Hand-over after the visit to the duct and body-repair group

They want an air-powered hand shear for sheet metal, for fitters who trim ducts, roofing and car panels on site and at the bench. We should plan on 6,000 a year.

**Cutting.** Mild steel up to 1.0 mm, and aluminium, at 2 m a minute or better in the steel. Both sides of the cut are used, so neither may come out bent. Up to 7 mm of sheet may be lost along the line.

**Handling.** It is used in one hand, often overhead or along a wall. Length 280 mm at most, mass 1.4 kg at most, and the handle no thicker than 50 mm, leaving aside whatever the fingers pull. The cutting end must set at any angle round the handle and stay there. Speed should follow the squeeze, and starting should take no more than 20 N at the fingers. Exhaust air must be quietened and kept off the hand and the sheet.

**Safety.** It stops when let go. It must not start when laid down on a bench in any position, with the air on or off. They did not ask for a lock-off.

**Air.** Oiled workshop air at 6.2 bar. Their hoses end in G1/4 male couplings.

**Duty.** About 200 squeezes a day, 250 days a year, for five years, among metal dust. Users will jam it in folded seams now and then, and a jam must do no damage. They change blades themselves, with hex keys, and do not want to open the rest of the tool to do it.

**Our shop.** We are a mid-sized air-tool maker with machining, gear cutting, grinding, heat treatment, presswork and assembly. Within reach are the usual foundries, forges, moulders, sintering and extrusion firms, spring makers, platers and painters, and stockists of standard parts.

The designer's answer:

**Two flat edges, one narrow strip**

The flat edges decide the cutting principle. Scissor blades need one side of the sheet to bend out of the way. A nibbler leaves both sides flat, but its punch cuts a whole front at once: a half-round punch 7 mm wide shears 11 mm of edge, and in 1.2 mm steel at 245 N/mm² that is 11 × 1.2 × 245 = 3,200 N. I choose a centre blade rocking between two fixed blades. It shears two lines progressively and curls out a strip.

The moving and fixed edges meet at about 11°, so the force is t² × 245 / tan 11.4°: 1,215 N in 1.0 mm steel and 1,750 N in 1.2 mm. I design for 1,750 N, acting 29 mm from the pivot, to cover harder sheet and worn edges.

The centre blade is 5.6 mm thick. Hardened bushings 5.8 mm long keep the fixed blades apart, so each side has 0.1 mm of cutting gap and the screws cannot pinch the moving blade. All three blades are O1 tool steel, laser cut, hardened and ground.

**Force from a motor that fits the hand**

The blade's tail is a fork 46.3 mm behind the pivot. The cut puts 1,750 × 29 / 46.3 = 1,100 N on it. An eccentric with 1.5 mm of throw drives the fork both ways, so no return spring is needed. The 26 mm ring on the eccentric has 0.3 mm of play in the fork, which leaves a 2.7 mm stroke.

The motor is a four-vane one with a 25 mm bore, 34 mm long, in a 32 mm cylinder. At full reach a vane stands out 3.06 mm, so air pushes it with 3.06 × 34 × 0.62 = 64 N at about 12.5 mm from the axis, or 0.8 N m. After the opposing vane, leakage and friction I count on 0.43 N m at stall.

Driving the eccentric directly would give 430 / 1.5 = 290 N at the fork. Growing the cylinder to 40 mm, about what a 50 mm handle would hold, raises the torque by 1.56 to 0.67 N m, against the 1.64 N m needed. So it needs a gear.

One planetary stage with 9, 21 and 51 teeth gives 1 + 51/9 = 6.67. The fork then gets 430 × 6.67 / 1.5 = 1,910 N at stall, before gear losses. From 17,000 rpm free speed it makes 2,550 strokes a minute. Two stages giving 12:1 would make 1,400 strokes, add length and ask 1.4 mm of feed per stroke. A 2.5 mm throw would open the jaws further, but leaves only 1,150 N at the fork.

The ring gear also joins the tool together. Its outside thread, M34 × 1, clamps the motor into the housing and takes the nose nut, and plain pilots at both ends centre the parts. The spindle runs in two 6201 bearings. The fork load hangs 11.7 mm ahead of the front one and the bearings stand 13 mm apart, so the front one carries 1,100 × 24.7 / 13 = 2,090 N against a static rating of 3.1 kN.

**Air in, air out, and a tool laid on its lever**

A balanced spool valve would be light to pull, but it leaks along its fit and pressure does not help to shut it. I take a poppet: an O-ring on the stem, pressed onto a cone by spring and air. Open, the stem's 2.8 mm waist stands in a 5.2 mm throat and leaves 15 mm², equal to a 4.4 mm bore. Part travel meters the air.

The spring is the awkward choice. I estimate that the tool resting on its lever puts 35 N on the stem, so the spring gives 36 N shut, and air adds 16 N. With 2 N of seal friction, opening takes 54 N. The lever's sloping web turns this into about 1,070 N mm round its pin: 14 N at the tip and 18 N at 60 mm, before friction.

Exhaust runs back through a side duct in the housing to a ring-shaped plenum, a felt ring and a notched cap round the inlet. It leaves behind the grip, rearward and partly sideways.

**A head that turns**

The head's split socket grips the nose nut's 37 mm nose, and the rear M5 screw draws it shut. Index holes would hold as well, but only at fixed angles. The other two screws hold the blades.

**Making it at 6,000 a year**

- Housing and head are die-cast A380, with draft, cored passages and stock in the bores. Milling from bar would mean cutting every duct separately.
- The TPU grip and glass-filled nylon cap are moulded. The grip needs a tapered core and slides for its cross holes.
- The lever is blanked and pressed from 1.52 mm C45, so it has one thickness and round corners. Felt, thrust washer and spacer ring are blanked.
- Rotor, planets and eccentric nut are 16MnCr5, case-hardened and ground. The hob needs run-out beside the pinion, hence a 3.4 mm neck, just under the tooth root.
- The cylinder is 42CrMo4, hardened and ground. The ring gear, of the same steel, is broached straight through.
- End plates are turned C45 with ground faces, and seal without gaskets. Vanes are routed from phenolic laminate.
- Nose nut, inlet, plug and stem are turned from free-cutting steel, the valve guide from brass.
- Cam ring, cam washer and bushings are hardened 100Cr6. The knurled nuts are cold headed.
- Bearings, needle cages, pins, screws, circlip and O-rings are bought.

**Order of assembly**

The grip goes onto the housing, and guide, stem, spring and plug into it, then felt, cap and inlet, then the lever on its pin. The motor is stacked outside, slid in, turned until its rear pin finds its hole, and clamped by the ring gear. Spindle, bearings and eccentric are built into the nose nut, the planets added, and the nut screwed on over the spacer ring. The blades go into the head one by one. The head slides on with the fork over the cam ring, and the screws are tightened.

**Check against the brief**

- 1.0 mm steel: met by calculation. The 1,910 N at the fork is about 3,050 N at the cut, against 1,215 N. Aluminium: met up to 1.0 mm too, as common duct and body alloys shear below 245 N/mm².
- Flat edges: to be tested. Loss along the line: met, 5.8 mm of the 7 mm allowed.
- 2 m a minute: to be tested. At an estimated 2,200 strokes under load it needs 0.9 mm a stroke.
- Length: met, 249 mm against 280 mm. Handle: met, about 45 mm at its thickest with the grip stretched on, against 50 mm. Mass: 1.1 kg specified, about 1.2 kg estimated; either meets 1.4 kg, to be weighed.
- Any head angle: met. Its hold is estimated at 50 N m, to be tested. The socket's thinnest wall should yield very slightly at the first tightening, and each new angle tightens it again. This stays open: the wall must be thickened, or the screw's 4 N m lowered, until it no longer yields.
- Speed follows the squeeze: to be tested.
- 20 N to start: missed in part. I estimate 15 to 20 N at the tip, but 19 N at 60 mm with the valve well oiled and up to 26 N when it is poorly oiled. That is the price of the strong spring, which must stay: at 18 N, even with 16 N of air, it would let a tool set down running on its lever (35 N) run on. The stem must get a PTFE-faced seal that slides without oil, to save the 7 N (26 − 19) that poor oiling adds. A seal small enough for the guide's 4.5 mm bore, and its groove, have yet to be worked out; the pull, and closing on a dry stem, are to be tested.
- Stops when let go: met by spring and air, provided the stem is kept oiled: the spring alone gives at least 36 N against 2 N of seal friction.
- No start when laid down: missed. With the air off the margin is only 1 N, on an estimated load. A drop onto the lever with the air on could still open the valve for a moment, and there is no lock-off. The lever needs a self-returning catch that a finger must slide aside first, which adds a movement to each start. Its place on the lever, what it locks against and its return spring have yet to be worked out. The model below has neither this catch, nor the stem's new seal, nor the needle roller bearing asked for under jams, nor a cure for the socket's yielding, and all four hold up its release.
- Exhaust off the sheet: met, it leaves at the other end of the tool. Off the hand: to be tested, since part of it leaves sideways just behind the grip. Noise: to be tested.
- G1/4 and 6.2 bar: met. The inlet has 12 mm of full female thread, and even on the whole 32 mm motor bore the air puts only 0.62 × 16 / 2.4 = 4 N/mm² in the housing's wall, where A380 yields at about 160.
- 250,000 squeezes: to be tested. At 50 N the spring wire works at about 1,170 N/mm², close to its estimated fatigue line for a million. The life of bearings and gears isn't shown: the buyer must be asked how long a squeeze lasts, and it must then be worked out.
- Metal dust: to be tested. The ball bearings are shielded, but the cam's needle bearing, in the open head, has no seal: one must be added unless the test shows that grease keeps the dust out.
- Jams: missed. In a full stall at mid-stroke the front spindle bearing sees 3,630 N, 1.2 times its static rating, and near the ends of the stroke the eccentric can press harder still, so repeated jams will mark its races. A larger bearing needs a thicker nose. A sealed needle roller bearing must replace the front one, sized once the peak near the stroke's ends is worked out; the rear bearing must then hold the spindle lengthwise and, as it carries about 0.9 of the fork load (11.7 / 13), be checked at that peak too, as must the cam bearing, blades, screws and head.
- Blade change: met in part. Hex keys are enough, and motor and gears stay shut, but the head must come off the nose, which uncovers the eccentric, and the screws need fresh thread lock. Each blade set therefore brings three new screws with a locking patch. Taking off the head leaves the eccentric whole on its spindle and opens nothing behind it. Whether the fitters will take that has yet to be asked; if not, the centre blade must be made in two, so that its cutting part comes out without the fork.

design.py (build123d, millimetres) builds the pieces and their assembly, and ends with product, the parts list, where each made piece names the folder of its shop programs. Its other words: bodies: what moves as one, the first standing still; joins: how the copies of a body hold; joints: a tree, each at 0 in the pose drawn; holds_by: the pair that keeps a setting, or hand, or load; stops: copies that meet at the end of a range; couples: gears, screws, belts and cables; followers: pushed along until they touch; springs: their two ends; order: each copy with the way it comes from, and how far; show: about six seconds of the product at work; stands: false if it is held, hung or bolted down; planet: wheels on a carrier; pushed: stays until it is moved on; yearly: how many are made in a year; spec: the ratings, loads, sizes and flows of such a product; tolerances: datums, sizes and fits that matter, by piece. Part 1 of 2:

FILE: design.py
"""Inline pneumatic sheet metal shear: throttle, vane motor, planetary gear, eccentric and three blades."""
from functools import cache
from math import acos, asin, cos, degrees, hypot, pi, radians, sin, sqrt, tan

from build123d import *


# The tool's axis is x, with 0 at the housing's front face. Round pieces are drawn along z, front end first.
# Turned outlines are (diameter, z[, chamfer]); flat outlines are (x, y[, radius]).
AXIS_HEIGHT = 46.8
GAUGE = 1.52  # 16 gauge sheet

# Housing
COLLAR_D, COLLAR_L, BODY_D, BODY_TAPER, HOUSING_L = 44, 7, 38, 0.6, 106.5
MOTOR_D, FLOOR_X = 32, 63
GEAR_THREAD, FINE_PITCH, RUN_OUT = 34, 1, 1.5  # M34 x 1
HOUSING_OUT, HOUSING_THREAD_L = [(COLLAR_D, 0, 0.3), (COLLAR_D, HOUSING_L)], 9.5
HOUSING_IN = [(GEAR_THREAD, 0), (GEAR_THREAD, HOUSING_THREAD_L), (32.9, HOUSING_THREAD_L), (32.9, HOUSING_THREAD_L + RUN_OUT),
              (MOTOR_D, 12), (MOTOR_D, FLOOR_X), (0, FLOOR_X)]
CAST_STOCK, CORE_DRAFT, CORES_MEET, DUCT_R, VALVE_POCKET = 0.5, 1.8, 81, 13.9, (68.5, 78.5, 6.3, -9)
VALVE_X, PLUG_Z, SEAT_Z, THROAT_Z, GUIDE_Z = 73.5, 16.5, -3.3, -5.5, -17.5  # heights in the cross bore
PLUG_THREAD, PLUG_TAP_L, CHAMBER_D, THROAT_D, GUIDE_SEAT, SPOT_D = 10, 14, 9, 5.2, 8, 10
INLET_THREAD, INLET_TAP_L, INLET_DRILL_L, PASSAGE_D, RECESS_D, RECESS_L = 12, 16.5, 20, 6.5, 28.5, 2.5
INLET_X = HOUSING_L - RECESS_L
CORD, GLAND_L, GLAND_OVER, GROOVE_W, LEAD_IN, LEAD_ANGLE = 1.5, 3.4, 0.4, 2.5, 1, 30  # O-ring glands
DRILL_CONE = tan(radians(31))
LEVER_X, LEVER_Z, LEVER_PIN_D, LEVER_PIN_L, LUG_HALF = 89, -15, 3, 20, 8.2
LUG_L, LUG_H = 10, 6.6  # at its root; the drill starts on its flat end, with a land of 1.5 at least
NOTCH = [(81.3, -23), (81.3, -16.5), (82.8, -16.5), (85.5, -11.5), (95.8, -11.5), (95.8, -16.5), (97.8, -16.5), (97.8, -23)]

# Grip, exhaust and inlet
GRIP_END, GRIP_R, TAIL_R, RELIEF, GRIP_TIGHT = 109.5, 20.7, 20.2, 0.6, 0.4  # drawn as moulded, though the housing stretches it by 2%
FIELD_X, FIELD_L, FIELD_H, GROOVE_R, GROOVE_ANGLES = 55, 43, 11, 1.2, (-43, -27, 27, 43)
GRIP_OUT = [(COLLAR_L, 0), (COLLAR_L, COLLAR_D / 2), (9.5, COLLAR_D / 2, 8), (16.5, 20, 25), (33, GRIP_R, 40), (GRIP_END, GRIP_R), (GRIP_END, 0)]
GRIP_TAIL = [(0, 0), (0, 23), (76.8, 23), (80.7, TAIL_R), (GRIP_END, TAIL_R, 4.3), (GRIP_END, 0)]
PANEL_END, PANEL_H, PAD_X, PAD_END, PAD_H = 82.7, 33, 95, 105.5, 17.5
CAP_D, CAP_T, FELT_T, FELT_HOLE, FELT_GAP, VENTS, CAP_RIB, PLENUM_L = 28, 2.8, 2, 15.5, 1.7, 6, 1.6, 6  # felt, vents, ribs and plenum
SHOULDER_D, INLET_SHANK, INLET_AF, INLET_RING_D = 16, 15, 24, 10
HEX_Z = INLET_SHANK + FELT_GAP + RECESS_L + CAP_T
INLET_L, INLET_LAND = HEX_Z + 12.5, INLET_SHANK - LEAD_IN
INLET_OUT = [(INLET_THREAD, 0, 0.7), (INLET_THREAD, INLET_LAND - GROOVE_W), (INLET_RING_D, INLET_LAND - GROOVE_W), (INLET_RING_D, INLET_LAND),
             (INLET_THREAD + 0.3, INLET_LAND), (INLET_THREAD + 0.3, INLET_SHANK), (SHOULDER_D, INLET_SHANK), (SHOULDER_D, HEX_Z),
             (INLET_AF, HEX_Z), (28, HEX_Z + 0.6), (28, HEX_Z + 5.3), (INLET_AF, HEX_Z + 6.5), (18, HEX_Z + 6.5), (18, INLET_L, 0.2)]
PIPE_D, PIPE_PITCH, PIPE_DRILL, PIPE_L, PIPE_DRILL_L = 13.157, 1.337, 11.8, 15, 17.1  # G1/4 female, ISO 228: 12 of full thread, then the tap's lead
INLET_IN = [(PASSAGE_D, 0), (PASSAGE_D, INLET_L - PIPE_DRILL_L - (PIPE_DRILL - PASSAGE_D) / 2 * DRILL_CONE), (PIPE_DRILL, INLET_L - PIPE_DRILL_L),
            (PIPE_DRILL, INLET_L - PIPE_L), (PIPE_D, INLET_L - PIPE_L), (PIPE_D, INLET_L)]

# Lever: drawn with the straight part of its web level, the pin at the origin
LEVER_SLOPE, LEVER_SWING, LEVER_W, WEB_DROP, WEB_STRAIGHT, WEB_R, WEB_ARC, LEVER_BEND, EAR_HOLE = 24, 18, 20, 5.7, 20, 230, 14.7, 2.3, 3.2
BELLY_Z = -(BODY_D / 2 - (LEVER_X + 7.5 - COLLAR_L) * tan(radians(BODY_TAPER)))
LEVER_TAIL = (BELLY_Z - LEVER_Z + WEB_DROP * cos(radians(LEVER_SLOPE))) / sin(radians(LEVER_SLOPE))
LEVER_SIDE = [(LEVER_TAIL, -9), (LEVER_TAIL, 1.1, 1.5), (-2.1, 4.4, 3), (-7.2, -2, 2), (-8.5, -4.6, 1), (-15, -4.6, 6), (-23, -1.9, 6),
              (-41, -1.1, 150), (-58.5, 1.5, 4), (-62.5, -0.9, 3), (-80, 2.9), (-80, -9)]

# Valve
STEM_D, WAIST_D, SEAT_RING_D, SEAL_CORD, SEAL_AT, SEAL_W = 4.46, 2.8, 3.5, 1, 10.5, 1.3
STEM_DOME, STEM_SLANT, SLANT_FROM = 4, 50, -0.2  # domed beside the slant, so that it lifts alike at any turn
STEM_GAP = 1.6  # the released lever stands clear, so that the valve always seats
STEM_Z = STEM_GAP + LEVER_Z - WEB_DROP / cos(radians(LEVER_SLOPE)) - (LEVER_X - VALVE_X) * tan(radians(LEVER_SLOPE))
SEAT_RING_Z = SEAT_Z - 0.55
RING_AT, SPRING_Z = SEAT_RING_Z - STEM_Z, SEAT_RING_Z + 1.75
STEM_OUT = [(STEM_D, 0), (STEM_D, RING_AT - 2), (4.8, RING_AT - 1.4), (4.8, RING_AT), (6.8, RING_AT), (6.8, SPRING_Z - STEM_Z)]
STEM_GROOVES = [(WAIST_D, SEAL_AT - SEAL_W / 2, SEAL_AT + SEAL_W / 2), (WAIST_D, RING_AT - 6.9, RING_AT - 1.4),
                (SEAT_RING_D, RING_AT - CORD / 2, RING_AT + CORD / 2)]  # for the stem's seal, the air and the seat's ring
SPRING_PILOT, SPRING_PILOT_L = 3.8, 4.5
GUIDE_D, GUIDE_FLANGE, GUIDE_L, GUIDE_PRESS = 4.5, 2.6, 10.6, 0.03
GUIDE_OUT = [(SPOT_D - 0.5, 0, 0.3), (SPOT_D - 0.5, GUIDE_FLANGE), (GUIDE_SEAT + GUIDE_PRESS, GUIDE_FLANGE), (GUIDE_SEAT + GUIDE_PRESS, GUIDE_FLANGE + 5, 0.3),
             (6, GUIDE_FLANGE + 5), (6, GUIDE_L)]
GUIDE_IN = [(GUIDE_D, 0), (GUIDE_D, GUIDE_L - 0.7), (GUIDE_D + 0.6, GUIDE_L)]
PLUG_SHANK, PLUG_HEAD_D, PLUG_L, PLUG_BORE, PLUG_BORE_L, PLUG_RING_D, SLOT_W, SLOT_DEPTH = 12.5, 13, 16.5, 6.6, 14.3, 8, 1.6, 1.4
PLUG_LAND, PLUG_GROOVE_D = PLUG_SHANK - LEAD_IN, PLUG_RING_D + 0.2  # the ring sits slightly stretched
PLUG_OUT = [(PLUG_THREAD, 0, 0.6), (PLUG_THREAD, PLUG_LAND - GROOVE_W), (PLUG_GROOVE_D, PLUG_LAND - GROOVE_W), (PLUG_GROOVE_D, PLUG_LAND),
            (PLUG_THREAD + 0.3, PLUG_LAND), (PLUG_THREAD + 0.3, PLUG_SHANK), (PLUG_HEAD_D, PLUG_SHANK), (PLUG_HEAD_D, PLUG_L, 0.5)]
SPRING_D, SPRING_WIRE, SPRING_COILS, SPRING_FREE = 6.3, 0.9, 13, 31.5  # 36 N as fitted, against an estimated 35 N from the tool laid on its lever: too little margin with the air off
SPRING_TOP = PLUG_Z - PLUG_SHANK + PLUG_BORE_L

# Ball bearings, shielded, clearance C3: bore, outside, width, inner ring's outside. Inner rings are pressed on, outer rings slide in
B696, B6201 = (6, 15, 5, 8.9), (12, 32, 10, 18.4)
JOURNAL_D, PLATE_SEAT, SPINDLE_D = B696[0] + 0.003, B696[1], B6201[0] + 0.005
NUT_SEAT = B6201[1] + 0.02  # with room for the squeeze of the head's clamp

# Vane motor: it runs clockwise seen from behind, and seals on the cylinder's own +x
STATOR_D, BORE_D, BORE_OFFSET, CYLINDER_L, END_PLAY, END_FLOAT = MOTOR_D - 0.02, 25, 1.5, 34, 0.06, 0.02
PORT_D, PORT_R, PORT_ANGLE, PORT_L = 5, 11.3, 40, 10
DOWEL_D, DOWEL_L, DOWEL_R, DOWEL_IN, DOWEL_HOLE = 2, 16, 13.2, (11, 5), 2.3  # front and rear pin
EXHAUST_FLAT, EXHAUST_FROM, EXHAUST_FLOOR, EXHAUST_W, EXHAUST_AT, PLENUM_FLAT = 13.7, 6, 6.5, 3.2, (10, 17, 24), 9.5
FRONT_PLATE_L, REAR_PLATE_L, PLATE_WALL, PLATE_HOLE, BOSS_D, BOSS_L = 11.5, 7.5, 2.4, 8, 23.5, 4.5
FEED_W, FEED_R, FEED_ARC, FEED_DEPTH = 2.4, 5.8, 90, 1
CYLINDER_X = FLOOR_X - REAR_PLATE_L - CYLINDER_L
FRONT_PLATE_X = CYLINDER_X - FRONT_PLATE_L
FRONT_PLATE_OUT = [(BOSS_D, 0, 0.4), (BOSS_D, BOSS_L), (STATOR_D, BOSS_L, 0.4), (STATOR_D, FRONT_PLATE_L, 0.4)]
FRONT_PLATE_IN = [(PLATE_SEAT, 0, 0.4), (PLATE_SEAT, FRONT_PLATE_L - PLATE_WALL), (11, FRONT_PLATE_L - PLATE_WALL), (11, FRONT_PLATE_L - 2),
                  (PLATE_HOLE, FRONT_PLATE_L - 2), (PLATE_HOLE, FRONT_PLATE_L)]
REAR_PLATE_OUT = [(STATOR_D, 0, 0.3), (STATOR_D, REAR_PLATE_L, 0.5)]
REAR_PLATE_IN = [(PLATE_HOLE, 0), (PLATE_HOLE, 2), (11, 2), (11, PLATE_WALL), (PLATE_SEAT, PLATE_WALL), (PLATE_SEAT, REAR_PLATE_L, 0.3)]
ROTOR_D, HUB_D, VANES, VANE_SLOT, SLOT_R, VANE_T, VANE_H = 21.88, 7.4, 4, 1.6, 4.1, 1.5, 6.7
VANE_L = CYLINDER_L - 0.1
VANE = [(-VANE_L / 2, 0), (-VANE_L / 2, -3.5, 0.5), (-7, -VANE_H, 35), (7, -VANE_H, 35), (VANE_L / 2, -3.5, 0.5), (VANE_L / 2, 0)]

# Planetary gear
MODULE, SUN_TEETH, PLANET_TEETH, PLANETS, PRESSURE_ANGLE, SHIFT, BACKLASH = 0.5, 9, 21, 3, 25, 0.2, 0.05
RING_TEETH = SUN_TEETH + 2 * PLANET_TEETH
RATIO, ORBIT_R = 1 + RING_TEETH / SUN_TEETH, MODULE * (SUN_TEETH + PLANET_TEETH) / 2
SUN_D, PLANET_D, RING_BORE = 5.55, MODULE * (PLANET_TEETH + 2 - 2 * SHIFT), 24.5  # the sun's tips are cut back to a land of 0.2
ROTOR_X, SUN_L, PLANET_X, PLANET_L, PLANET_BORE, PIN_D, PIN_L, PIN_PRESS, NEEDLES_L = 1.2, 7, 0.8, 7.3, 5, 3, 11.8, 0.02, 7
PLANET_RACE = PLANET_BORE + 0.004  # held to H6, this is the G6 that a needle cage asks for
DRUM_Z = CYLINDER_X - ROTOR_X
DRUM_ENDS = DRUM_Z + END_PLAY, DRUM_Z + CYLINDER_L - END_PLAY
JOURNAL_ENDS = DRUM_Z - PLATE_WALL - END_FLOAT, DRUM_Z + CYLINDER_L + PLATE_WALL
ROTOR_L = JOURNAL_ENDS[1] + B696[2]
NECK_D, NECK_R, NECK_ANGLE, JOURNAL_FROM = 3.4, 6, 30, 13.3  # the hob's run-out; it rises in a cove and a cone to the front journal
NECK_END = JOURNAL_FROM - (JOURNAL_D - NECK_D) / 2 / tan(radians(NECK_ANGLE))
ROTOR_OUT = [(SUN_D, 0, 0.3), (SUN_D, SUN_L), (NECK_D, SUN_L), (NECK_D, NECK_END), (JOURNAL_D, JOURNAL_FROM), (JOURNAL_D, JOURNAL_ENDS[0]), (HUB_D, JOURNAL_ENDS[0]),
             (HUB_D, DRUM_ENDS[0]), (ROTOR_D, DRUM_ENDS[0]), (ROTOR_D, DRUM_ENDS[1]), (HUB_D, DRUM_ENDS[1]), (HUB_D, JOURNAL_ENDS[1]),
             (JOURNAL_D, JOURNAL_ENDS[1]), (JOURNAL_D, ROTOR_L, 0.4)]
WASHER_D, WASHER_HOLE = RING_BORE - 0.3, 10
# The ring gear's two plain ends centre it in the motor's bore, and the clamp nut on it
RING_L, RING_THREAD, KEY_W, KEY_DEPTH = 25.5, (4, 19.5), 4.8, 1.5
RING_X = FRONT_PLATE_X + BOSS_L - RING_L
RING_OUT = [(STATOR_D, 0, 0.3), (STATOR_D, RING_THREAD[0]), *[(GEAR_THREAD, z, 0.6) for z in RING_THREAD], (STATOR_D, RING_THREAD[1]), (STATOR_D, RING_L, 0.3)]

# Clamp nut and spindle: lip and circlip locate the front bearing, the rear one floats
NOSE_D, NOSE_L, NUT_D, NUT_L, NUT_AF, FLATS_L, FLATS_TURN, SPACER_D = 37, 14, 42, 34, 38, 7, 20, 43.5
LIP, LIP_BORE, SLEEVE_L, CLIP_T, CLIP_GROOVE, CLIP_SLOT, NUT_THREAD_L = 1, 27.5, 3, 1.2, 33.7, 1.3, 6
NUT_X, CLIP_Z, SEAT_END = -GAUGE - NUT_L, LIP + B6201[2], NUT_L - NUT_THREAD_L - 1.2
NUT_OUT = [(NOSE_D - 0.04, 0, 0.8), (NOSE_D - 0.04, NOSE_L), (NUT_D, NOSE_L, 0.4), (NUT_D, NUT_L, 0.3)]
NUT_IN = [(LIP_BORE, 0), (LIP_BORE, LIP), (NUT_SEAT, LIP), (NUT_SEAT, CLIP_Z), (CLIP_GROOVE, CLIP_Z), (CLIP_GROOVE, CLIP_Z + CLIP_SLOT),
          (NUT_SEAT, CLIP_Z + CLIP_SLOT), (NUT_SEAT, SEAT_END - 0.4), (32.9, SEAT_END),
          (32.9, NUT_L - NUT_THREAD_L), (GEAR_THREAD, NUT_L - NUT_THREAD_L), (GEAR_THREAD, NUT_L)]
ABUTMENT_D = 17
SLEEVE_OUT, SLEEVE_BORE = [(ABUTMENT_D, 0, 0.2), (ABUTMENT_D, SLEEVE_L, 0.2)], 12.1

# Eccentric: a crowned ring runs on needles between the nut's flange and a hard washer
THROW, CRANK_D, CAM_BORE, CAM_D, CAM_L, CROWN_R, CAM_PLAY = 1.5, 16, 20, 26, 10, 40, 0.1
ECCENTRIC_AF, HEX_L, FLANGE_D, CRANK_Z, CAM_WASHER_T, CAM_WASHER_BORE = 17, 4, 23, 5.3, 1.6, 10.3
STUD_D, STUD_THREAD_L, STUD_NUT_L, PILOT_D, PILOT_Z, SOCKET_AF, SOCKET_DEPTH, SOCKET_DRILL = 10, 9, 7, 10.2, 10, 5, 4, (5.1, 5.5)  # M10 x 1
ECCENTRIC_L, CAM_RACE = CRANK_Z + CAM_L + 2 * CAM_PLAY, CAM_BORE + 0.007  # G6, as in the planets
ECCENTRIC_X = NUT_X + LIP - CAM_WASHER_T - ECCENTRIC_L
CAM_X = ECCENTRIC_X + CRANK_Z + CAM_PLAY
ECCENTRIC_OUT = [(ECCENTRIC_AF, 0), (19.8, 0.8), (19.8, HEX_L), (FLANGE_D, HEX_L, 0.3), (FLANGE_D, CRANK_Z), (CRANK_D, CRANK_Z), (CRANK_D, ECCENTRIC_L, 0.3)]
CAM_WASHER_OUT = [(FLANGE_D, 0), (FLANGE_D, CAM_WASHER_T - 0.4), (ABUTMENT_D, CAM_WASHER_T - 0.4), (ABUTMENT_D, CAM_WASHER_T)]
SPINDLE_L, CARRIER_D, CARRIER_T, PIN_IN, PIN_HOLE_L = 0.4 - ECCENTRIC_X, 23, 9, 4.5, 5.5
JOURNAL_Z = ECCENTRIC_L + CAM_WASHER_T
SHOULDER_Z = JOURNAL_Z + 2 * B6201[2] + SLEEVE_L
SPINDLE_OUT = [(STUD_D, 0, 0.6), (STUD_D, PILOT_Z - 0.3), (PILOT_D - 0.02, PILOT_Z), (PILOT_D - 0.02, JOURNAL_Z + 0.2), (SPINDLE_D, JOURNAL_Z + 1.7),
               (SPINDLE_D, SHOULDER_Z), (ABUTMENT_D, SHOULDER_Z), (ABUTMENT_D, SPINDLE_L - CARRIER_T), (CARRIER_D, SPINDLE_L - CARRIER_T, 0.3),
               (CARRIER_D, SPINDLE_L, 0.3)]

# Cutter housing: origin on the axis, in its rear face
HEAD_X, CHEEK, SOCKET_L = NUT_X + NOSE_L, 14, 15
PIVOT, BLADE_SLOPE, BLADE_HOLES, CLAMP_X = (-66, 2.5), 39, 44, -5.5
MIDDLE = (PIVOT[0] + BLADE_HOLES * cos(radians(BLADE_SLOPE)), PIVOT[1] - BLADE_HOLES * sin(radians(BLADE_SLOPE)))
SCREWS = [PIVOT, MIDDLE, (CLAMP_X, MIDDLE[1])]
SCREW_L, SCREW_SEAT, SCREW_HOLE, HEAD_BORE, KNURL_BORE = 25, 10, 5.3, 9.5, 8.4  # M5 clearance: ISO 273 fine
KNURL_D, KNURL_L = 8.5, 5  # over the knurl
# Sections: x, top, half width, height of the widest line, where the bulge runs out, fullness
BARREL = [(0, 26.2, 22.7, 0, -20, 0.5), (-0.8, 27, 23.5, 0, -20, 0.5), (-29.5, 27, 23, 0, -20, 0.5)]
SNOUT = [BARREL[-1], (-35, 23, 21.4, 0, -18.5, 0.52), (-40, 20, 18.9, -0.5, -14.5, 0.56), (-45, 17.7, 15.8, -0.5, -9, 0.63), (-50, 15.9, 14.2, 0, -6, 0.7),
         (-56, 14.4, CHEEK, 1, -5, 0.75), (-64, 14, CHEEK, 2, -4, 0.8), (-73, 14.8, CHEEK, 3, -4, 0.82), (-84, 16.4, CHEEK, 4, -4, 0.82)]
HEAD_SIDE = [(8, 32), (-90.5, 32), (-74.5, -1.5, 14), (-34.5, -34, 8), (-0.5, -34, 4), (8, -15)]
HEAD_EDGE = [(-25, 2.3), (-14.2, 1.8), (-13.3, 0.8), (-12, 0.35), (0, 0)]  # y and how far the outline is drawn in there: draft and rounded edge
CLAMP_STEP = [(4, -18.5), (-28.5, -18.5, 0.8), (-23.3, -22.3, 6), (-23.3, -29.3, 7), (-33, -36), (4, -36)]
CORES_JOIN, SLIT = -46, 7
FORK_ROOM = [(3, 22), (-30, 21.4, 8), (-41, 16.3, 15), (-50, 13.5), (-50, -5), (3, -5)]
SLOT_ROOM = [(0, -40), (0, -1), (CORES_JOIN, -1), (CORES_JOIN, 13), (-59, 10.7), (-59.4, 18), (-90, 18), (-90, -40)]
SEATS, SEAT_CORNER = [(58.5, 7.5), (1, 18)], 6.35  # end and floor of the side blades' seat, and of the strip's way out

# Blades: origin at the pivot, the side blades' x along their two holes
CENTRE_T, SIDE_T, CUT_GAP, BUSH_D, EDGE_ANGLE = 5.6, 4.5, 0.1, 8, 80
NOSE_FROM, NOSE_TAPER, NOSE_RUN_OUT = (-19, 5), 9, 2.286  # the side blades' noses are thinned toward the edge

BUSH_L = CENTRE_T + 2 * CUT_GAP
BUSH_OUT, SLOT_HALF = [(BUSH_D - 0.03, 0, 0.3), (BUSH_D - 0.03, BUSH_L, 0.3)], BUSH_L / 2 + SIDE_T + 0.03  # the screws draw the cheeks shut
SIDE_BLADE = [(-39.5, -5.3, 1.8), (10, -10), (51.5, -10.5, 1.5), (51.5, 7, 1.5), (-18.5, 7, 8)]
FORK_X, FORK_Y = CAM_X + CAM_L / 2 - HEAD_X - PIVOT[0], -PIVOT[1]
FORK_HALF, FORK_END, THROAT_X = CAM_D / 2 + 0.15, FORK_X + 4.4, FORK_X - 15.5

LOWER_JAW, UPPER_JAW = ([(x, FORK_Y - way * y, *r) for x, y, *r in
                         ((FORK_END, FORK_HALF, 1), (FORK_X - 3.5, FORK_HALF), (FORK_X - 7, FORK_HALF + 0.4, 6), (THROAT_X, 7.5, 6))] for way in (1, -1))
CENTRE_EDGE = [(-19.5, 7.05, 15), (-35.6, 17.5, 3.4)]
CENTRE_BACK, BACK_RELIEF, BACK_ANGLE = [(-39.7, 11.4, 3.4), (-1.7, -11.1, 40)], 0.9, 14
CENTRE_BLADE = [*CENTRE_EDGE, *CENTRE_BACK, (22, -20, 40), (FORK_END, -24, 3), *LOWER_JAW, *UPPER_JAW[::-1], (FORK_END, 16, 3), (36, 16, 15), (14, 6, 35), (-6, 9.3, 10)]
ROCK = degrees(asin((THROW - FORK_Y) / hypot(FORK_X, FORK_Y)) - asin(-FORK_Y / hypot(FORK_X, FORK_Y)))


def chamfered(corners, bore=False):
    """The (diameter, z) points of a turned outline, with its chamfers cut."""
    face = 99 if bore else 0
    line, points = [(face, corners[0][1]), *corners, (face, corners[-1][1])], []
    for before, (d, z, *size), after in zip(line, line[1:], line[2:]):
        for other in (before, after) if size else ():
            way = Vector((other[0] - d) / 2, other[1] - z).normalized() * size[0]
            points.append((d + 2 * way.X, z + way.Y))
        points += [] if size else [(d, z)]
    return points


def half_section(outside, inside=0, axis=Axis.Z):
    """The face that a turned piece is revolved from; inside is an outline or a plain bore."""
    if not isinstance(inside, list):
        inside = [(inside, outside[0][1]), (inside, outside[-1][1])]
    points = dict.fromkeys(chamfered(outside) + chamfered(inside, bore=True)[::-1])
    return Face(Wire.make_polygon([(d / 2, 0, z) if axis == Axis.Z else (z, 0, d / 2) for d, z in points]))


def gland(thread, face):
    """An O-ring's bore above a thread, with its lead-in, as far as the face."""
    d = thread + GLAND_OVER
    return [(d, face - GLAND_L), (d, face - LEAD_IN), (d + 2 * LEAD_IN * tan(radians(LEAD_ANGLE)), face)]


def outline(corners):
    """A flat polygon with rounded corners, facing +z."""
    face = Face(Wire.make_polygon([corner[:2] for corner in corners]))
    face = face if face.normal_at().Z > 0 else Face(Wire.make_polygon([corner[:2] for corner in corners[::-1]]))
    for x, y, *radius in corners:
        if radius:
            face = face.fillet_2d(radius[0], [face.vertices().sort_by_distance((x, y, 0))[0]])
    return face


def polar(radius, angle):
    return radius * cos(radians(angle)), radius * sin(radians(angle))


def gear_flanks(teeth, shift, backlash, root, tip):
    """For each involute tooth, its rising and its falling flank as points."""
    angle, involute = radians(PRESSURE_ANGLE), lambda a: tan(a) - a
    base, half = MODULE * teeth / 2 * cos(angle), (pi / 2 + 2 * shift * tan(angle) - backlash / MODULE) / teeth + involute(angle)
    foot = max(root, base)
    flank = [(r, degrees(half - involute(acos(min(base / r, 1))))) for r in sorted({root, foot, (foot + tip) / 2, tip})]
    return [[polar(r, 360 * k / teeth + side * a) for r, a in flank[::-side]] for k in range(teeth) for side in (-1, 1)]


def gear_face(teeth, shift, outside):
    flanks = gear_flanks(teeth, shift, BACKLASH, MODULE * (teeth / 2 + shift - 1.25), outside / 2)
    with BuildSketch() as gear:
        with BuildLine():
            for k, flank in enumerate(flanks):
                curve, radial = (flank[:3], flank[2:]) if k % 2 else (flank[-3:], flank[:-2])
                ThreePointArc(*curve)
                if len(radial) > 1:
                    Line(*radial)
                Line(flanks[k - 1][-1], flank[0])
        make_face()
    return gear.sketch


def ring_teeth():
    """The outline of the ring gear's broach."""
    return sum(gear_flanks(RING_TEETH, -SHIFT, -BACKLASH, RING_BORE / 2, MODULE * (RING_TEETH / 2 - SHIFT + 1.25)), [])


def turned(outside, inside=0):
    with BuildPart() as piece:
        revolve(half_section(outside, inside), Axis.Z)
    return piece.part


def washer(outside, inside, thickness):
    with BuildPart() as piece:
        with BuildSketch():
            Circle(outside / 2)
            Circle(inside / 2, mode=Mode.SUBTRACT)
        extrude(amount=thickness)
    return piece.part


def body_r(x):
    return BODY_D / 2 - (x - COLLAR_L) * tan(radians(BODY_TAPER))


def ducts(x, y0, y1, low, hub):
    """The section of a pair of cored passages at their narrow end: between |y| = y0 and y1, above low, outside the hub."""
    with BuildSketch(Plane.YZ.offset(x)) as section:
        with Locations((0, low)):
            Rectangle(2 * y1, 40, align=(Align.CENTER, Align.MIN))
        if y0:
            Rectangle(2 * y0, 40, mode=Mode.SUBTRACT)
        Circle(DUCT_R, mode=Mode.INTERSECT)
        Circle(hub, mode=Mode.SUBTRACT)
        fillet(section.vertices(), 1)
    return section.sketch


@cache
def housing_cores():
    """What the die's front, rear, top and bottom slides leave hollow."""
    end, floor, seat, meet = HOUSING_L + CAST_STOCK, FLOOR_X - CAST_STOCK, INLET_X + CAST_STOCK, THROAT_Z - CAST_STOCK
    top, bottom = (Pos(VALVE_X, 0, 0) * turned(core) for core in ([(4.2, meet), (4.5, -3.5), (7.2, -2.5), (8.6, 20)], [(7.6, -20), (6.6, meet, 0.5)]))
    with BuildPart() as front:
        revolve(half_section([(32.4, -CAST_STOCK), (31.5, 11), (29.4, floor), (10.6, floor), (10, FLOOR_X + 1.5, 0.4)], axis=Axis.X), Axis.X)
        extrude(ducts(CORES_MEET, 7.5, 20, -6, 5), amount=floor - CORES_MEET, taper=-CORE_DRAFT)
        pin = polar(DOWEL_R, PORT_ANGLE)  # the feed passage; the locating pin's hole and its funnel
        for (down, aside), d, depth, taper in (((PORT_R, 0), 5.6, VALVE_X - 1 - floor, 3), (pin, 2.9, 4.7, 3), (pin, 4.6, 1.8, 30)):
            with BuildSketch(Plane.YZ.offset(floor)), Locations((aside, -down)):
                Circle(d / 2)
            extrude(amount=depth, taper=taper)
        add(bottom, mode=Mode.SUBTRACT)
    with BuildPart() as rear:
        revolve(half_section([(5.4, VALVE_X + 5.5), (6, 85), (9.4, 86), (10.6, seat), (RECESS_D - 1, seat), (RECESS_D - 0.6, end)], axis=Axis.X), Axis.X)
        extrude(ducts(CORES_MEET, 8.8, 20, -7.8, 5), amount=end - CORES_MEET, taper=-CORE_DRAFT)
        extrude(ducts(CORES_MEET, 0, 5, -12.2, 8.9), amount=end - CORES_MEET, taper=-CORE_DRAFT)
        revolve(half_section([(24.5, seat - PLENUM_L), (25, seat)], [(18.9, seat - PLENUM_L), (18.4, seat)], Axis.X), Axis.X)  # spreads the exhaust over the felt
    return front.part, rear.part, top, bottom


@cache
def housing_skin():
    """The casting's outside, with stock on the collar and both ends."""
    end, collar = HOUSING_L + CAST_STOCK, COLLAR_D + CAST_STOCK
    with BuildPart() as skin:
        revolve(half_section([(collar, -CAST_STOCK), (collar, COLLAR_L - 0.2), (BODY_D, COLLAR_L), (2 * body_r(end), end, 1.5)], axis=Axis.X), Axis.X)
        with BuildSketch(Plane.XZ), Locations((LEVER_X, LEVER_Z)):  # the lug round the lever's pin
            SlotOverall(LUG_L, LUG_H)
        extrude(amount=LUG_HALF + 1, both=True, taper=2)
        for x0, x1, y, top in ((NOTCH[0][0], NOTCH[-1][0], LUG_HALF, LEVER_Z + 4.3), VALVE_POCKET):  # flats for the lever's ears; pockets that thin the wall
            pocket = extrude(Plane.XZ.offset(y) * outline([(x0, -23), (x0, top, 1.5), (x1, top, 1.5), (x1, -23)]), amount=13, taper=-2, mode=Mode.SUBTRACT)
            mirror(pocket, Plane.XZ, mode=Mode.SUBTRACT)
    return skin.part


def make_housing():
    valve_bore = [(SPOT_D, -20), (SPOT_D, GUIDE_Z), (GUIDE_SEAT, GUIDE_Z), (GUIDE_SEAT, THROAT_Z), (THROAT_D, THROAT_Z),
                  (THROAT_D, SEAT_Z - (CHAMBER_D - THROAT_D) / 2 * DRILL_CONE), (CHAMBER_D, SEAT_Z), (CHAMBER_D, PLUG_Z - PLUG_TAP_L),
                  (PLUG_THREAD, PLUG_Z - PLUG_TAP_L), (PLUG_THREAD, PLUG_Z - GLAND_L), *gland(PLUG_THREAD, PLUG_Z), (PLUG_HEAD_D + 0.5, PLUG_Z), (PLUG_HEAD_D + 0.5, 20)]
    core, drill_x = INLET_THREAD - FINE_PITCH, INLET_X - INLET_DRILL_L
    inlet_bore = [(PASSAGE_D, VALVE_X), (PASSAGE_D, drill_x - (core - PASSAGE_D) / 2 * DRILL_CONE), (core, drill_x), (core, INLET_X - INLET_TAP_L),
                  (INLET_THREAD, INLET_X - INLET_TAP_L), (INLET_THREAD, INLET_X - GLAND_L), *gland(INLET_THREAD, INLET_X), (RECESS_D, INLET_X), (RECESS_D, HOUSING_L)]
    with BuildPart() as housing:
        add(housing_skin())
        add(housing_cores(), mode=Mode.SUBTRACT)
        revolve(half_section(HOUSING_OUT, axis=Axis.X), Axis.X, mode=Mode.INTERSECT)
        revolve(half_section(HOUSING_IN[:-1], axis=Axis.X), Axis.X, mode=Mode.SUBTRACT)
        revolve(half_section(inlet_bore, axis=Axis.X), Axis.X, mode=Mode.SUBTRACT)
        with Locations((VALVE_X, 0, 0)):
            add(turned(valve_bore), mode=Mode.SUBTRACT)
        with Locations(Location((LEVER_X, 0, LEVER_Z), (90, 0, 0))):
            Cylinder(LEVER_PIN_D / 2, 30, mode=Mode.SUBTRACT)
    return housing.part


@cache
def grip_cores():
    """The taper that takes the housing, and the holes for plug and valve guide."""
    end = HOUSING_L + CAST_STOCK - 1.5
    taper = [(2 * body_r(x) - 2 * GRIP_TIGHT, x) for x in (COLLAR_L, end)]
    taper += [(taper[1][0] - 2, HOUSING_L), (RECESS_D, HOUSING_L), (RECESS_D - 0.2, GRIP_END)]
    with BuildPart() as core:
        revolve(half_section(taper, axis=Axis.X), Axis.X)
    holes = [(PLUG_HEAD_D + 0.1, 15), (PLUG_HEAD_D + 0.4, 23)], [(SPOT_D + 0.1, -23), (SPOT_D - 0.2, -15)]
    return core.part, *(Pos(VALVE_X, 0, 0) * turned(hole) for hole in holes)


@cache
def grip_skin():
    with BuildPart() as field:  # the label field, with sloping walls
        with BuildSketch(Plane.XZ.offset(GRIP_R - 1.5)), Locations((FIELD_X, 0)):
            RectangleRounded(FIELD_L - 1.5, FIELD_H - 1, 1)
        extrude(amount=3, taper=-35)
        Cylinder(GRIP_R - RELIEF, 2 * GRIP_END, rotation=(0, 90, 0), mode=Mode.SUBTRACT)
    with BuildPart() as pad:
        with BuildSketch(Plane.XZ.offset(17)), Locations((PAD_X, 0)):
            Rectangle(PAD_END, PAD_H + 2)
        extrude(amount=4, taper=35)
        revolve(half_section([(2 * TAIL_R - 2, PAD_X - 1.6), (2 * (TAIL_R + RELIEF), PAD_X), (2 * (TAIL_R + RELIEF), PAD_END), (2 * TAIL_R - 2, PAD_END + 1.6)],
                             axis=Axis.X), Axis.X, mode=Mode.INTERSECT)
    with BuildPart() as tail:  # the slimmer tail, into which the grooved panel runs on as a rounded tongue at each side
        revolve(outline(GRIP_TAIL), Axis.X)
        with BuildSketch(Plane.XZ.offset(10)), Locations((PANEL_END + 4, 0)):
            RectangleRounded(30, PANEL_H, 12, align=(Align.MAX, Align.CENTER))
        mirror(extrude(amount=12, taper=20), Plane.XZ)
    with BuildPart() as groove:
        with BuildSketch():
            SlotOverall(FIELD_L + 0.5, 2 * GROOVE_R)
            split(bisect_by=Plane.XZ)
        revolve(axis=Axis.X)
    with BuildPart() as skin:
        with BuildSketch():
            add(outline(GRIP_OUT))
        revolve(axis=Axis.X)
        add(tail.part, mode=Mode.INTERSECT)
        with Locations(*[Rot(side + angle, 0, 0) * Pos(FIELD_X, GRIP_R + GROOVE_R - RELIEF) for side in (0, 180) for angle in GROOVE_ANGLES]):
            add(groove.part, mode=Mode.SUBTRACT)
        with Locations(Rot(0, 0, 0), Rot(180, 0, 0)):
            add(field.part, mode=Mode.SUBTRACT)
            add(pad.part)
            with Locations((35.5, 0, 0)):  # finger flats above and below
                add(extrude(Plane.YZ * outline([(0, 20.1), (8, 19.8), (8, 22), (-8, 22), (-8, 19.8)]), amount=21.5, mode=Mode.PRIVATE), mode=Mode.SUBTRACT)
        with Locations((VALVE_X, 0, 18.5)):  # the rim round the plug
            Cone(9, 7.6, 4)
        with BuildSketch(Plane.XZ):
            add(outline(NOTCH))
        extrude(amount=25, both=True, mode=Mode.SUBTRACT)
    return skin.part


def make_grip():
    with BuildPart() as grip:
        add(grip_skin())
        add(grip_cores(), mode=Mode.SUBTRACT)
    return grip.part


def make_exhaust_cap():
    with BuildPart() as cap:
        with BuildSketch():
            Circle(CAP_D / 2)
            Circle(SHOULDER_D / 2 + 0.1, mode=Mode.SUBTRACT)
            with PolarLocations(CAP_D / 2, VENTS):
                RectangleRounded(7, 6, 1.5, mode=Mode.SUBTRACT)
        extrude(amount=CAP_T)
        with BuildSketch():  # hub and ribs press the felt, and keep it off the vents
            Circle(SHOULDER_D / 2 + 0.1 + CAP_RIB)
            with PolarLocations(SHOULDER_D / 2, VENTS, 180 / VENTS):
                Rectangle((CAP_D - SHOULDER_D) / 2 - 0.5, CAP_RIB, align=(Align.MIN, Align.CENTER))
            Circle(SHOULDER_D / 2 + 0.1, mode=Mode.SUBTRACT)
        extrude(amount=-RECESS_L)
    return cap.part


def make_muffler():
    return washer(CAP_D, FELT_HOLE, FELT_T)


def make_inlet_bushing():
    with BuildPart() as inlet:
        with BuildSketch():
            RegularPolygon(INLET_AF / 2, 6, major_radius=False)
        extrude(amount=INLET_L)
        revolve(half_section(INLET_OUT, INLET_IN), Axis.Z, mode=Mode.INTERSECT)
    return inlet.part


def lever_channel(inset):
    """The solid that the lever's outside (inset 0) or inside (inset GAUGE) wraps."""
    floor = -WEB_DROP - GAUGE + inset
    with BuildPart() as channel:
        with BuildLine(Plane.XZ) as spine:
            Line((12, floor), (-WEB_STRAIGHT, floor))
            CenterArc((-WEB_STRAIGHT, WEB_R - WEB_DROP - GAUGE), WEB_R - inset, -90, -WEB_ARC - 2)
        with BuildSketch(Plane.YZ.offset(12)):
            half, bend = LEVER_W / 2 - inset, LEVER_BEND + GAUGE - inset
            add(outline([(-half, floor, bend), (half, floor, bend), (half, 8), (-half, 8)]))
        sweep(path=spine.wire())
    return channel.part


def make_lever():
    tip = -WEB_STRAIGHT - WEB_R * sin(radians(WEB_ARC))
    with BuildPart() as lever:
        add(lever_channel(0))
        add(lever_channel(GAUGE), mode=Mode.SUBTRACT)
        with BuildSketch(Plane.XZ):
            add(outline(LEVER_SIDE))
            Circle(EAR_HOLE / 2, mode=Mode.SUBTRACT)
        extrude(amount=LEVER_W, both=True, mode=Mode.INTERSECT)
        with BuildSketch():
            SlotOverall(-2 * tip, LEVER_W + 1)
        extrude(amount=12, both=True, mode=Mode.INTERSECT)
    return lever.part


def make_valve_stem():
    with BuildPart() as stem:
        revolve(half_section(STEM_OUT), Axis.Z)
        with Locations((0, 0, STEM_OUT[-1][1])):
            Cylinder(SPRING_PILOT / 2, SPRING_PILOT_L, align=(Align.CENTER, Align.CENTER, Align.MIN))
        for d, start, end in STEM_GROOVES:
            revolve(half_section([(CHAMBER_D, start), (CHAMBER_D, end)], d), Axis.Z, mode=Mode.SUBTRACT)
        with BuildSketch(Plane.XZ):
            Rectangle(STEM_DOME, STEM_DOME, align=Align.MIN)
            with Locations((0, STEM_DOME)):
                Circle(STEM_DOME, mode=Mode.SUBTRACT)
        revolve(axis=Axis.Z, mode=Mode.SUBTRACT)
        split(bisect_by=Plane((SLANT_FROM, 0, 0), z_dir=(sin(radians(STEM_SLANT)), 0, cos(radians(STEM_SLANT)))))
    return stem.part


def make_valve_guide():
    return turned(GUIDE_OUT, GUIDE_IN)


def make_valve_plug():
    with BuildPart() as plug:
        revolve(half_section(PLUG_OUT, [(PLUG_BORE, 0), (PLUG_BORE, PLUG_BORE_L), (0, PLUG_BORE_L), (0, PLUG_L)]), Axis.Z)
        with Locations((0, 0, PLUG_L)):
            Box(2 * PLUG_HEAD_D, SLOT_W, 2 * SLOT_DEPTH, mode=Mode.SUBTRACT)
    return plug.part


def make_valve_spring():
    return washer(SPRING_D, SPRING_D - 2 * SPRING_WIRE, SPRING_TOP - SPRING_Z)


def make_cylinder():
    with BuildPart() as cylinder:
        with BuildSketch():
            Circle(STATOR_D / 2)
            with Locations((-BORE_OFFSET, 0)):
                Circle(BORE_D / 2, mode=Mode.SUBTRACT)
        extrude(amount=CYLINDER_L)
        with Locations((*polar(PORT_R, -PORT_ANGLE), CYLINDER_L)):
            Hole(PORT_D / 2, PORT_L)
        for z, depth in zip((0, CYLINDER_L), DOWEL_IN):
            with Locations((DOWEL_R, 0, z)):
                Cylinder(DOWEL_HOLE / 2, 2 * (depth + 1), mode=Mode.SUBTRACT)
        with BuildSketch(Plane.YZ):
            with Locations((EXHAUST_FLAT, EXHAUST_FROM)):
                RectangleRounded(5, CYLINDER_L, 0.75, align=Align.MIN)
            with Locations(*[(EXHAUST_FLOOR, z) for z in EXHAUST_AT]):
                RectangleRounded(12, EXHAUST_W, 0.75, align=(Align.MIN, Align.CENTER))
        extrude(amount=MOTOR_D, both=True, mode=Mode.SUBTRACT)
    return cylinder.part


def make_front_plate():
    with BuildPart() as plate:
        revolve(half_section(FRONT_PLATE_OUT, FRONT_PLATE_IN), Axis.Z)
        with Locations((DOWEL_R, 0)):
            Hole(DOWEL_D / 2)
    return plate.part

def make_rear_plate():
    with BuildPart() as plate:
        revolve(half_section(REAR_PLATE_OUT, REAR_PLATE_IN), Axis.Z)
        with Locations(polar(PORT_R, -PORT_ANGLE)):
            Hole(PORT_D / 2)
        with Locations((DOWEL_R, 0)):
            Hole(DOWEL_D / 2)
        with Locations((0, EXHAUST_FLAT, 0), (0, PLENUM_FLAT, PLATE_WALL)):
            Box(MOTOR_D, 10, REAR_PLATE_L, align=(Align.CENTER, Align.MIN, Align.MIN), mode=Mode.SUBTRACT)
        with BuildSketch():  # the groove that leads air under the vanes
            SlotArc(Edge.make_circle(FEED_R, start_angle=-PORT_ANGLE - FEED_ARC, end_angle=-PORT_ANGLE), FEED_W)
            with Locations(polar((FEED_R + PORT_R) / 2, -PORT_ANGLE)):
                Rectangle(PORT_R - FEED_R, FEED_W, rotation=-PORT_ANGLE)
        extrude(amount=FEED_DEPTH, mode=Mode.SUBTRACT)
    return plate.part


def make_rotor():
    with BuildPart() as rotor:
        revolve(half_section(ROTOR_OUT), Axis.Z)
        fillet(rotor.edges().filter_by(GeomType.CIRCLE).sort_by_distance((0, 0, NECK_END))[0], NECK_R)
        with BuildSketch():
            Circle(SUN_D)
            add(gear_face(SUN_TEETH, SHIFT, SUN_D), mode=Mode.SUBTRACT)
        extrude(amount=SUN_L, mode=Mode.SUBTRACT)
        with PolarLocations(SLOT_R, VANES):
            Box(ROTOR_D, VANE_SLOT, ROTOR_L, align=(Align.MIN, Align.CENTER, Align.MIN), mode=Mode.SUBTRACT)
    return rotor.part


def make_vane():
    with BuildPart() as vane:
        extrude(outline(VANE), amount=VANE_T)
    return vane.part


def make_thrust_washer():
    return washer(WASHER_D, WASHER_HOLE, GAUGE)


def make_ring_gear():
    with BuildPart() as ring:
        revolve(half_section(RING_OUT), Axis.Z)
        extrude(outline(ring_teeth()), amount=RING_L, mode=Mode.SUBTRACT)
        Box(GEAR_THREAD, KEY_W, 2 * KEY_DEPTH, mode=Mode.SUBTRACT)  # slots for the key that tightens it
    return ring.part


def make_planet_gear():
    with BuildPart() as planet:
        extrude(gear_face(PLANET_TEETH, -SHIFT, PLANET_D), amount=PLANET_L)
        Hole(PLANET_RACE / 2)
    return planet.part


def make_spindle():
    with BuildPart() as spindle:
        revolve(half_section(SPINDLE_OUT), Axis.Z)
        with Locations((0, 0, SPINDLE_L)), PolarLocations(ORBIT_R, PLANETS):
            Hole((PIN_D - PIN_PRESS) / 2, PIN_HOLE_L)
        with BuildSketch():  # a key holds the spindle here while the eccentric nut is turned
            RegularPolygon(SOCKET_AF / 2, 6, major_radius=False)
        extrude(amount=SOCKET_DEPTH, mode=Mode.SUBTRACT)
        Cylinder(SOCKET_DRILL[0] / 2, 2 * SOCKET_DRILL[1], mode=Mode.SUBTRACT)
    return spindle.part


def make_bearing_sleeve():
    return turned(SLEEVE_OUT, SLEEVE_BORE)


def make_spacer_ring():
    return washer(SPACER_D, GEAR_THREAD + 0.2, GAUGE)


def make_clamp_nut():
    with BuildPart() as nut:
        revolve(half_section(NUT_OUT, NUT_IN), Axis.Z)
        with BuildSketch(Plane.XY.offset(NOSE_L)):
            Circle(NUT_D)
            RegularPolygon(NUT_AF / 2, 6, major_radius=False, mode=Mode.SUBTRACT)
        extrude(amount=FLATS_L, mode=Mode.SUBTRACT)
    return nut.part


def make_eccentric_nut():
    with BuildPart() as nut:
        revolve(half_section(ECCENTRIC_OUT), Axis.Z)
        with BuildSketch():
            Circle(FLANGE_D)
            RegularPolygon(ECCENTRIC_AF / 2, 6, major_radius=False, mode=Mode.SUBTRACT)
        extrude(amount=HEX_L, mode=Mode.SUBTRACT)
        with Locations((-THROW, 0, ECCENTRIC_L)):
            CounterBoreHole(STUD_D / 2, PILOT_D / 2, ECCENTRIC_L - STUD_NUT_L)
    return nut.part


def make_cam_washer():
    return turned(CAM_WASHER_OUT, CAM_WASHER_BORE)


def make_cam_ring():
    with BuildPart() as ring:
        with BuildSketch(Plane.XZ):
            with Locations((CAM_RACE / 2, 0)):
                Rectangle(CAM_D, CAM_L, align=Align.MIN)
            with Locations((CAM_D / 2 - CROWN_R, CAM_L / 2)):
                Circle(CROWN_R, mode=Mode.INTERSECT)
        revolve(axis=Axis.Z)
    return ring.part


def head_section(x, top, half, mid, low, full):
    bulge = [(CHEEK + (half - CHEEK) * out, mid + (low - mid) * down) for out, down in ((1, 0), (1, 0.55), (0.3, 0.7), (0, 0.72), (0, 1))]
    with BuildSketch(Plane.YZ.offset(x)) as section:
        with BuildLine():
            for side in (1, -1):
                Bezier((0, top), (side * full * half, top - 0.35), (side * half, mid + full * (top - mid)), (side * half, mid))
                Bezier(*[(side * y, z) for y, z in bulge])
            Polyline((CHEEK, low), (CHEEK, -40), (-CHEEK, -40), (-CHEEK, low))
        make_face()
    return section.sketch


@cache
def head_skin():
    """The cutter housing's outside, drafted from its middle plane."""
    with BuildPart() as skin:
        loft([head_section(*row) for row in BARREL], ruled=True)
        loft([head_section(*row) for row in SNOUT])
        side = outline(HEAD_SIDE).outer_wire()
        rims = [Plane.XZ.offset(-y) * Face(side.offset_2d(-inset) if inset else side) for y, inset in HEAD_EDGE]
        half = loft(rims, ruled=True, mode=Mode.PRIVATE)
        add(half + half.mirror(Plane.XZ), mode=Mode.INTERSECT)
        with BuildSketch(Plane.XZ.offset(CHEEK - 1)):
            add(outline(CLAMP_STEP))
        step = extrude(amount=2, taper=-35, mode=Mode.SUBTRACT)
        mirror(step, Plane.XZ, mode=Mode.SUBTRACT)
    return skin.part


@cache
def head_cores():
    """What the die's rear slide (socket, fork room) and lower slide (slot, slit) leave hollow."""
    with BuildPart() as socket:
        with BuildSketch(Plane.XZ):
            add(outline(FORK_ROOM))
        half = extrude(amount=8, taper=15)
        mirror(half, Plane.XZ)
        with BuildSketch():
            Polygon((0, -7.2), (0, 7.2), (CORES_JOIN, 6), (CORES_JOIN, -6), align=None)
        extrude(amount=30, mode=Mode.INTERSECT)
        revolve(half_section([(15.5, CORES_JOIN), (24, -40), (NOSE_D - 1.9, -29), (NOSE_D - 0.5, 0)], axis=Axis.X), Axis.X)
    with BuildPart() as slot:
        with BuildSketch(Plane.XY.offset(-36)):
            add(outline([(-90, -7.2), (-11, -7.2, 2), (-11, -SLIT / 2, 1.5), (3, -SLIT / 2), (3, SLIT / 2), (-11, SLIT / 2, 1.5), (-11, 7.2, 2), (-90, 7.2)]))
        extrude(amount=55, taper=1.1)
        with BuildSketch(Plane.XZ):
            add(outline(SLOT_ROOM))
        extrude(amount=8, both=True, mode=Mode.INTERSECT)
        add(socket.part, mode=Mode.SUBTRACT)
    return socket.part, slot.part


def make_cutter_housing():
    with BuildPart() as head:
        add(head_skin())
        add(head_cores(), mode=Mode.SUBTRACT)
        revolve(half_section([(NOSE_D, -SOCKET_L), (NOSE_D, 0)], axis=Axis.X), Axis.X, mode=Mode.SUBTRACT)
        for end, floor in SEATS:
            with BuildSketch(Plane(Location((PIVOT[0], 0, PIVOT[1]), (0, BLADE_SLOPE, 0))).offset(floor)), Locations((end, 0)):
                RectangleRounded(100, 2 * SLOT_HALF, SEAT_CORNER, align=(Align.MAX, Align.CENTER))
            extrude(amount=-40, mode=Mode.SUBTRACT)
        for side, bore in ((-1, HEAD_BORE), (1, KNURL_BORE)):
            with Locations(*[Location((x, side * (SCREW_SEAT + 5), z), (-90 * side, 0, 0)) for x, z in SCREWS]):
                CounterBoreHole(SCREW_HOLE / 2, bore / 2, 5, 15)
    return head.part


def make_left_blade():
    heel, toe = Vector(SIDE_BLADE[1][:2]), Vector(SIDE_BLADE[0][:2])
    with BuildPart() as blade:
        with BuildSketch():
            add(outline(SIDE_BLADE))
            with Locations((0, 0), (BLADE_HOLES, 0)):
                Circle(SCREW_HOLE / 2, mode=Mode.SUBTRACT)
        extrude(amount=SIDE_T)
        split(bisect_by=Plane(Plane(toe, heel - toe, (0, 0, 1)) * Rot(EDGE_ANGLE, 0, 0)), keep=Keep.BOTTOM)  # the cutting edge's relief
        with BuildSketch(Plane(Location((*NOSE_FROM, SIDE_T), (90 + NOSE_TAPER, 0, 0)))):
            RectangleRounded(30, 10, NOSE_RUN_OUT, align=(Align.MAX, Align.MIN))
        extrude(amount=20, both=True, mode=Mode.SUBTRACT)
    return blade.part


def make_right_blade():
    return mirror(make_left_blade(), Plane.XY)


def make_centre_blade():
    with BuildPart() as blade:
        with BuildSketch():
            add(outline(CENTRE_BLADE))
            Circle(BUSH_D / 2, mode=Mode.SUBTRACT)
        extrude(amount=CENTRE_T / 2, both=True)
        toe, heel = (Vector(*corner[:2], CENTRE_T / 2 - BACK_RELIEF) for corner in CENTRE_BACK)
        relief = Plane(Plane(toe, heel - toe, (0, 0, 1)) * Rot(BACK_ANGLE, 0, 0))  # both sides of the nose are ground back
        split(bisect_by=relief, keep=Keep.BOTTOM)
        split(bisect_by=Plane((toe.X, toe.Y, -toe.Z), z_dir=(relief.z_dir.X, relief.z_dir.Y, -relief.z_dir.Z)), keep=Keep.BOTTOM)
    return blade.part


def make_blade_bushing():
    return turned(BUSH_OUT, SCREW_HOLE)


def make_knurled_nut():
    # the knurl is drawn plain
    return turned([(KNURL_D, 0, 0.4), (KNURL_D, KNURL_L, 0.4)], 5)


def make_cap_screw():
    with BuildPart() as screw:
        revolve(half_section([(5, -SCREW_L, 0.6), (5, 0), (8.5, 0), (8.5, 5, 0.4)]), Axis.Z)
        with BuildSketch(Plane.XY.offset(5)):
            RegularPolygon(2, 6, major_radius=False)
        extrude(amount=-2.75, mode=Mode.SUBTRACT)
    return screw.part


def make_inner_ring(bore, outside, width, ring):
    return turned([(ring, 0), (ring, width)], [(bore, 0, 0.3), (bore, width, 0.3)])


def make_outer_ring(bore, outside, width, ring):
    # with the balls and shields
    land = outside - (outside - bore) / 4
    shields = [(land, 0), (land, 0.3), (ring + 0.1, 0.3), (ring + 0.1, width - 0.3), (land, width - 0.3), (land, width)]
    return turned([(outside, 0, 0.3), (outside, width, 0.3)], shields)


def make_planet_pin():
    return turned([(PIN_D, 0, 0.3), (PIN_D, PIN_L, 0.3)])


def make_needle_bearing(bore, outside, width):
    # needles and cage as one ring
    return washer(outside, bore + 0.04, width)


def make_spring_pin(d, length):
    with BuildPart() as pin:
        revolve(half_section([(d, 0, d / 10), (d, length, d / 10)], 0.6 * d), Axis.Z)
        Box(0.12 * d, d, length, align=(Align.CENTER, Align.MAX, Align.MIN), mode=Mode.SUBTRACT)
    return pin.part


def make_circlip():
    with BuildPart() as clip:
        with BuildSketch():
            Circle(CLIP_GROOVE / 2)
            with Locations((0, -0.6)):
                Circle(14.3, mode=Mode.SUBTRACT)
            with Locations((-5.8, -12.7), (5.8, -12.7)):
                Circle(2.5)
                Circle(1.25, mode=Mode.SUBTRACT)
            Rectangle(6.8, CLIP_GROOVE, align=(Align.CENTER, Align.MAX), mode=Mode.SUBTRACT)
        extrude(amount=CLIP_T)
    return clip.part


def make_o_ring(bore, cord=CORD):
    with BuildPart() as ring:
        Torus((bore + cord) / 2, cord / 2)
    return ring.part


def at(x, y=0, z=0):
    return [x, y, AXIS_HEIGHT + z]


def on_axis(x, turn=0):
    """A round piece with its front end at x; its own +x points down."""
    return Pos(at(x)) * Rot(0, 90, 0) * Rot(0, 0, turn)


def across(spot, y, turn=0):
    """A flat piece at a spot (x, z) of the head; its own +z points to -y."""
    return Pos(at(HEAD_X + spot[0], y, spot[1])) * Rot(90, 0, 0) * Rot(0, 0, turn)


def vane_reach(angle):
    """How far from the axis the vane at this angle meets the bore."""
    along, aside = polar(BORE_OFFSET, angle - PORT_ANGLE)
    return sqrt((BORE_D / 2) ** 2 - (abs(aside) + VANE_T / 2) ** 2) - along


ROTOR_TURN = 360 / SUN_TEETH
VANE_ANGLES = [ROTOR_TURN + 360 * k / VANES for k in range(VANES)]
PLANET_ANGLES = [360 * k / PLANETS for k in range(PLANETS)]
REAR_PLATE_X = CYLINDER_X + CYLINDER_L
DOWELS_X = CYLINDER_X + DOWEL_IN[0] - DOWEL_L, REAR_PLATE_X - DOWEL_IN[1]
ROTOR_BEARINGS_X = ROTOR_X + JOURNAL_ENDS[0] - B696[2], ROTOR_X + JOURNAL_ENDS[1]
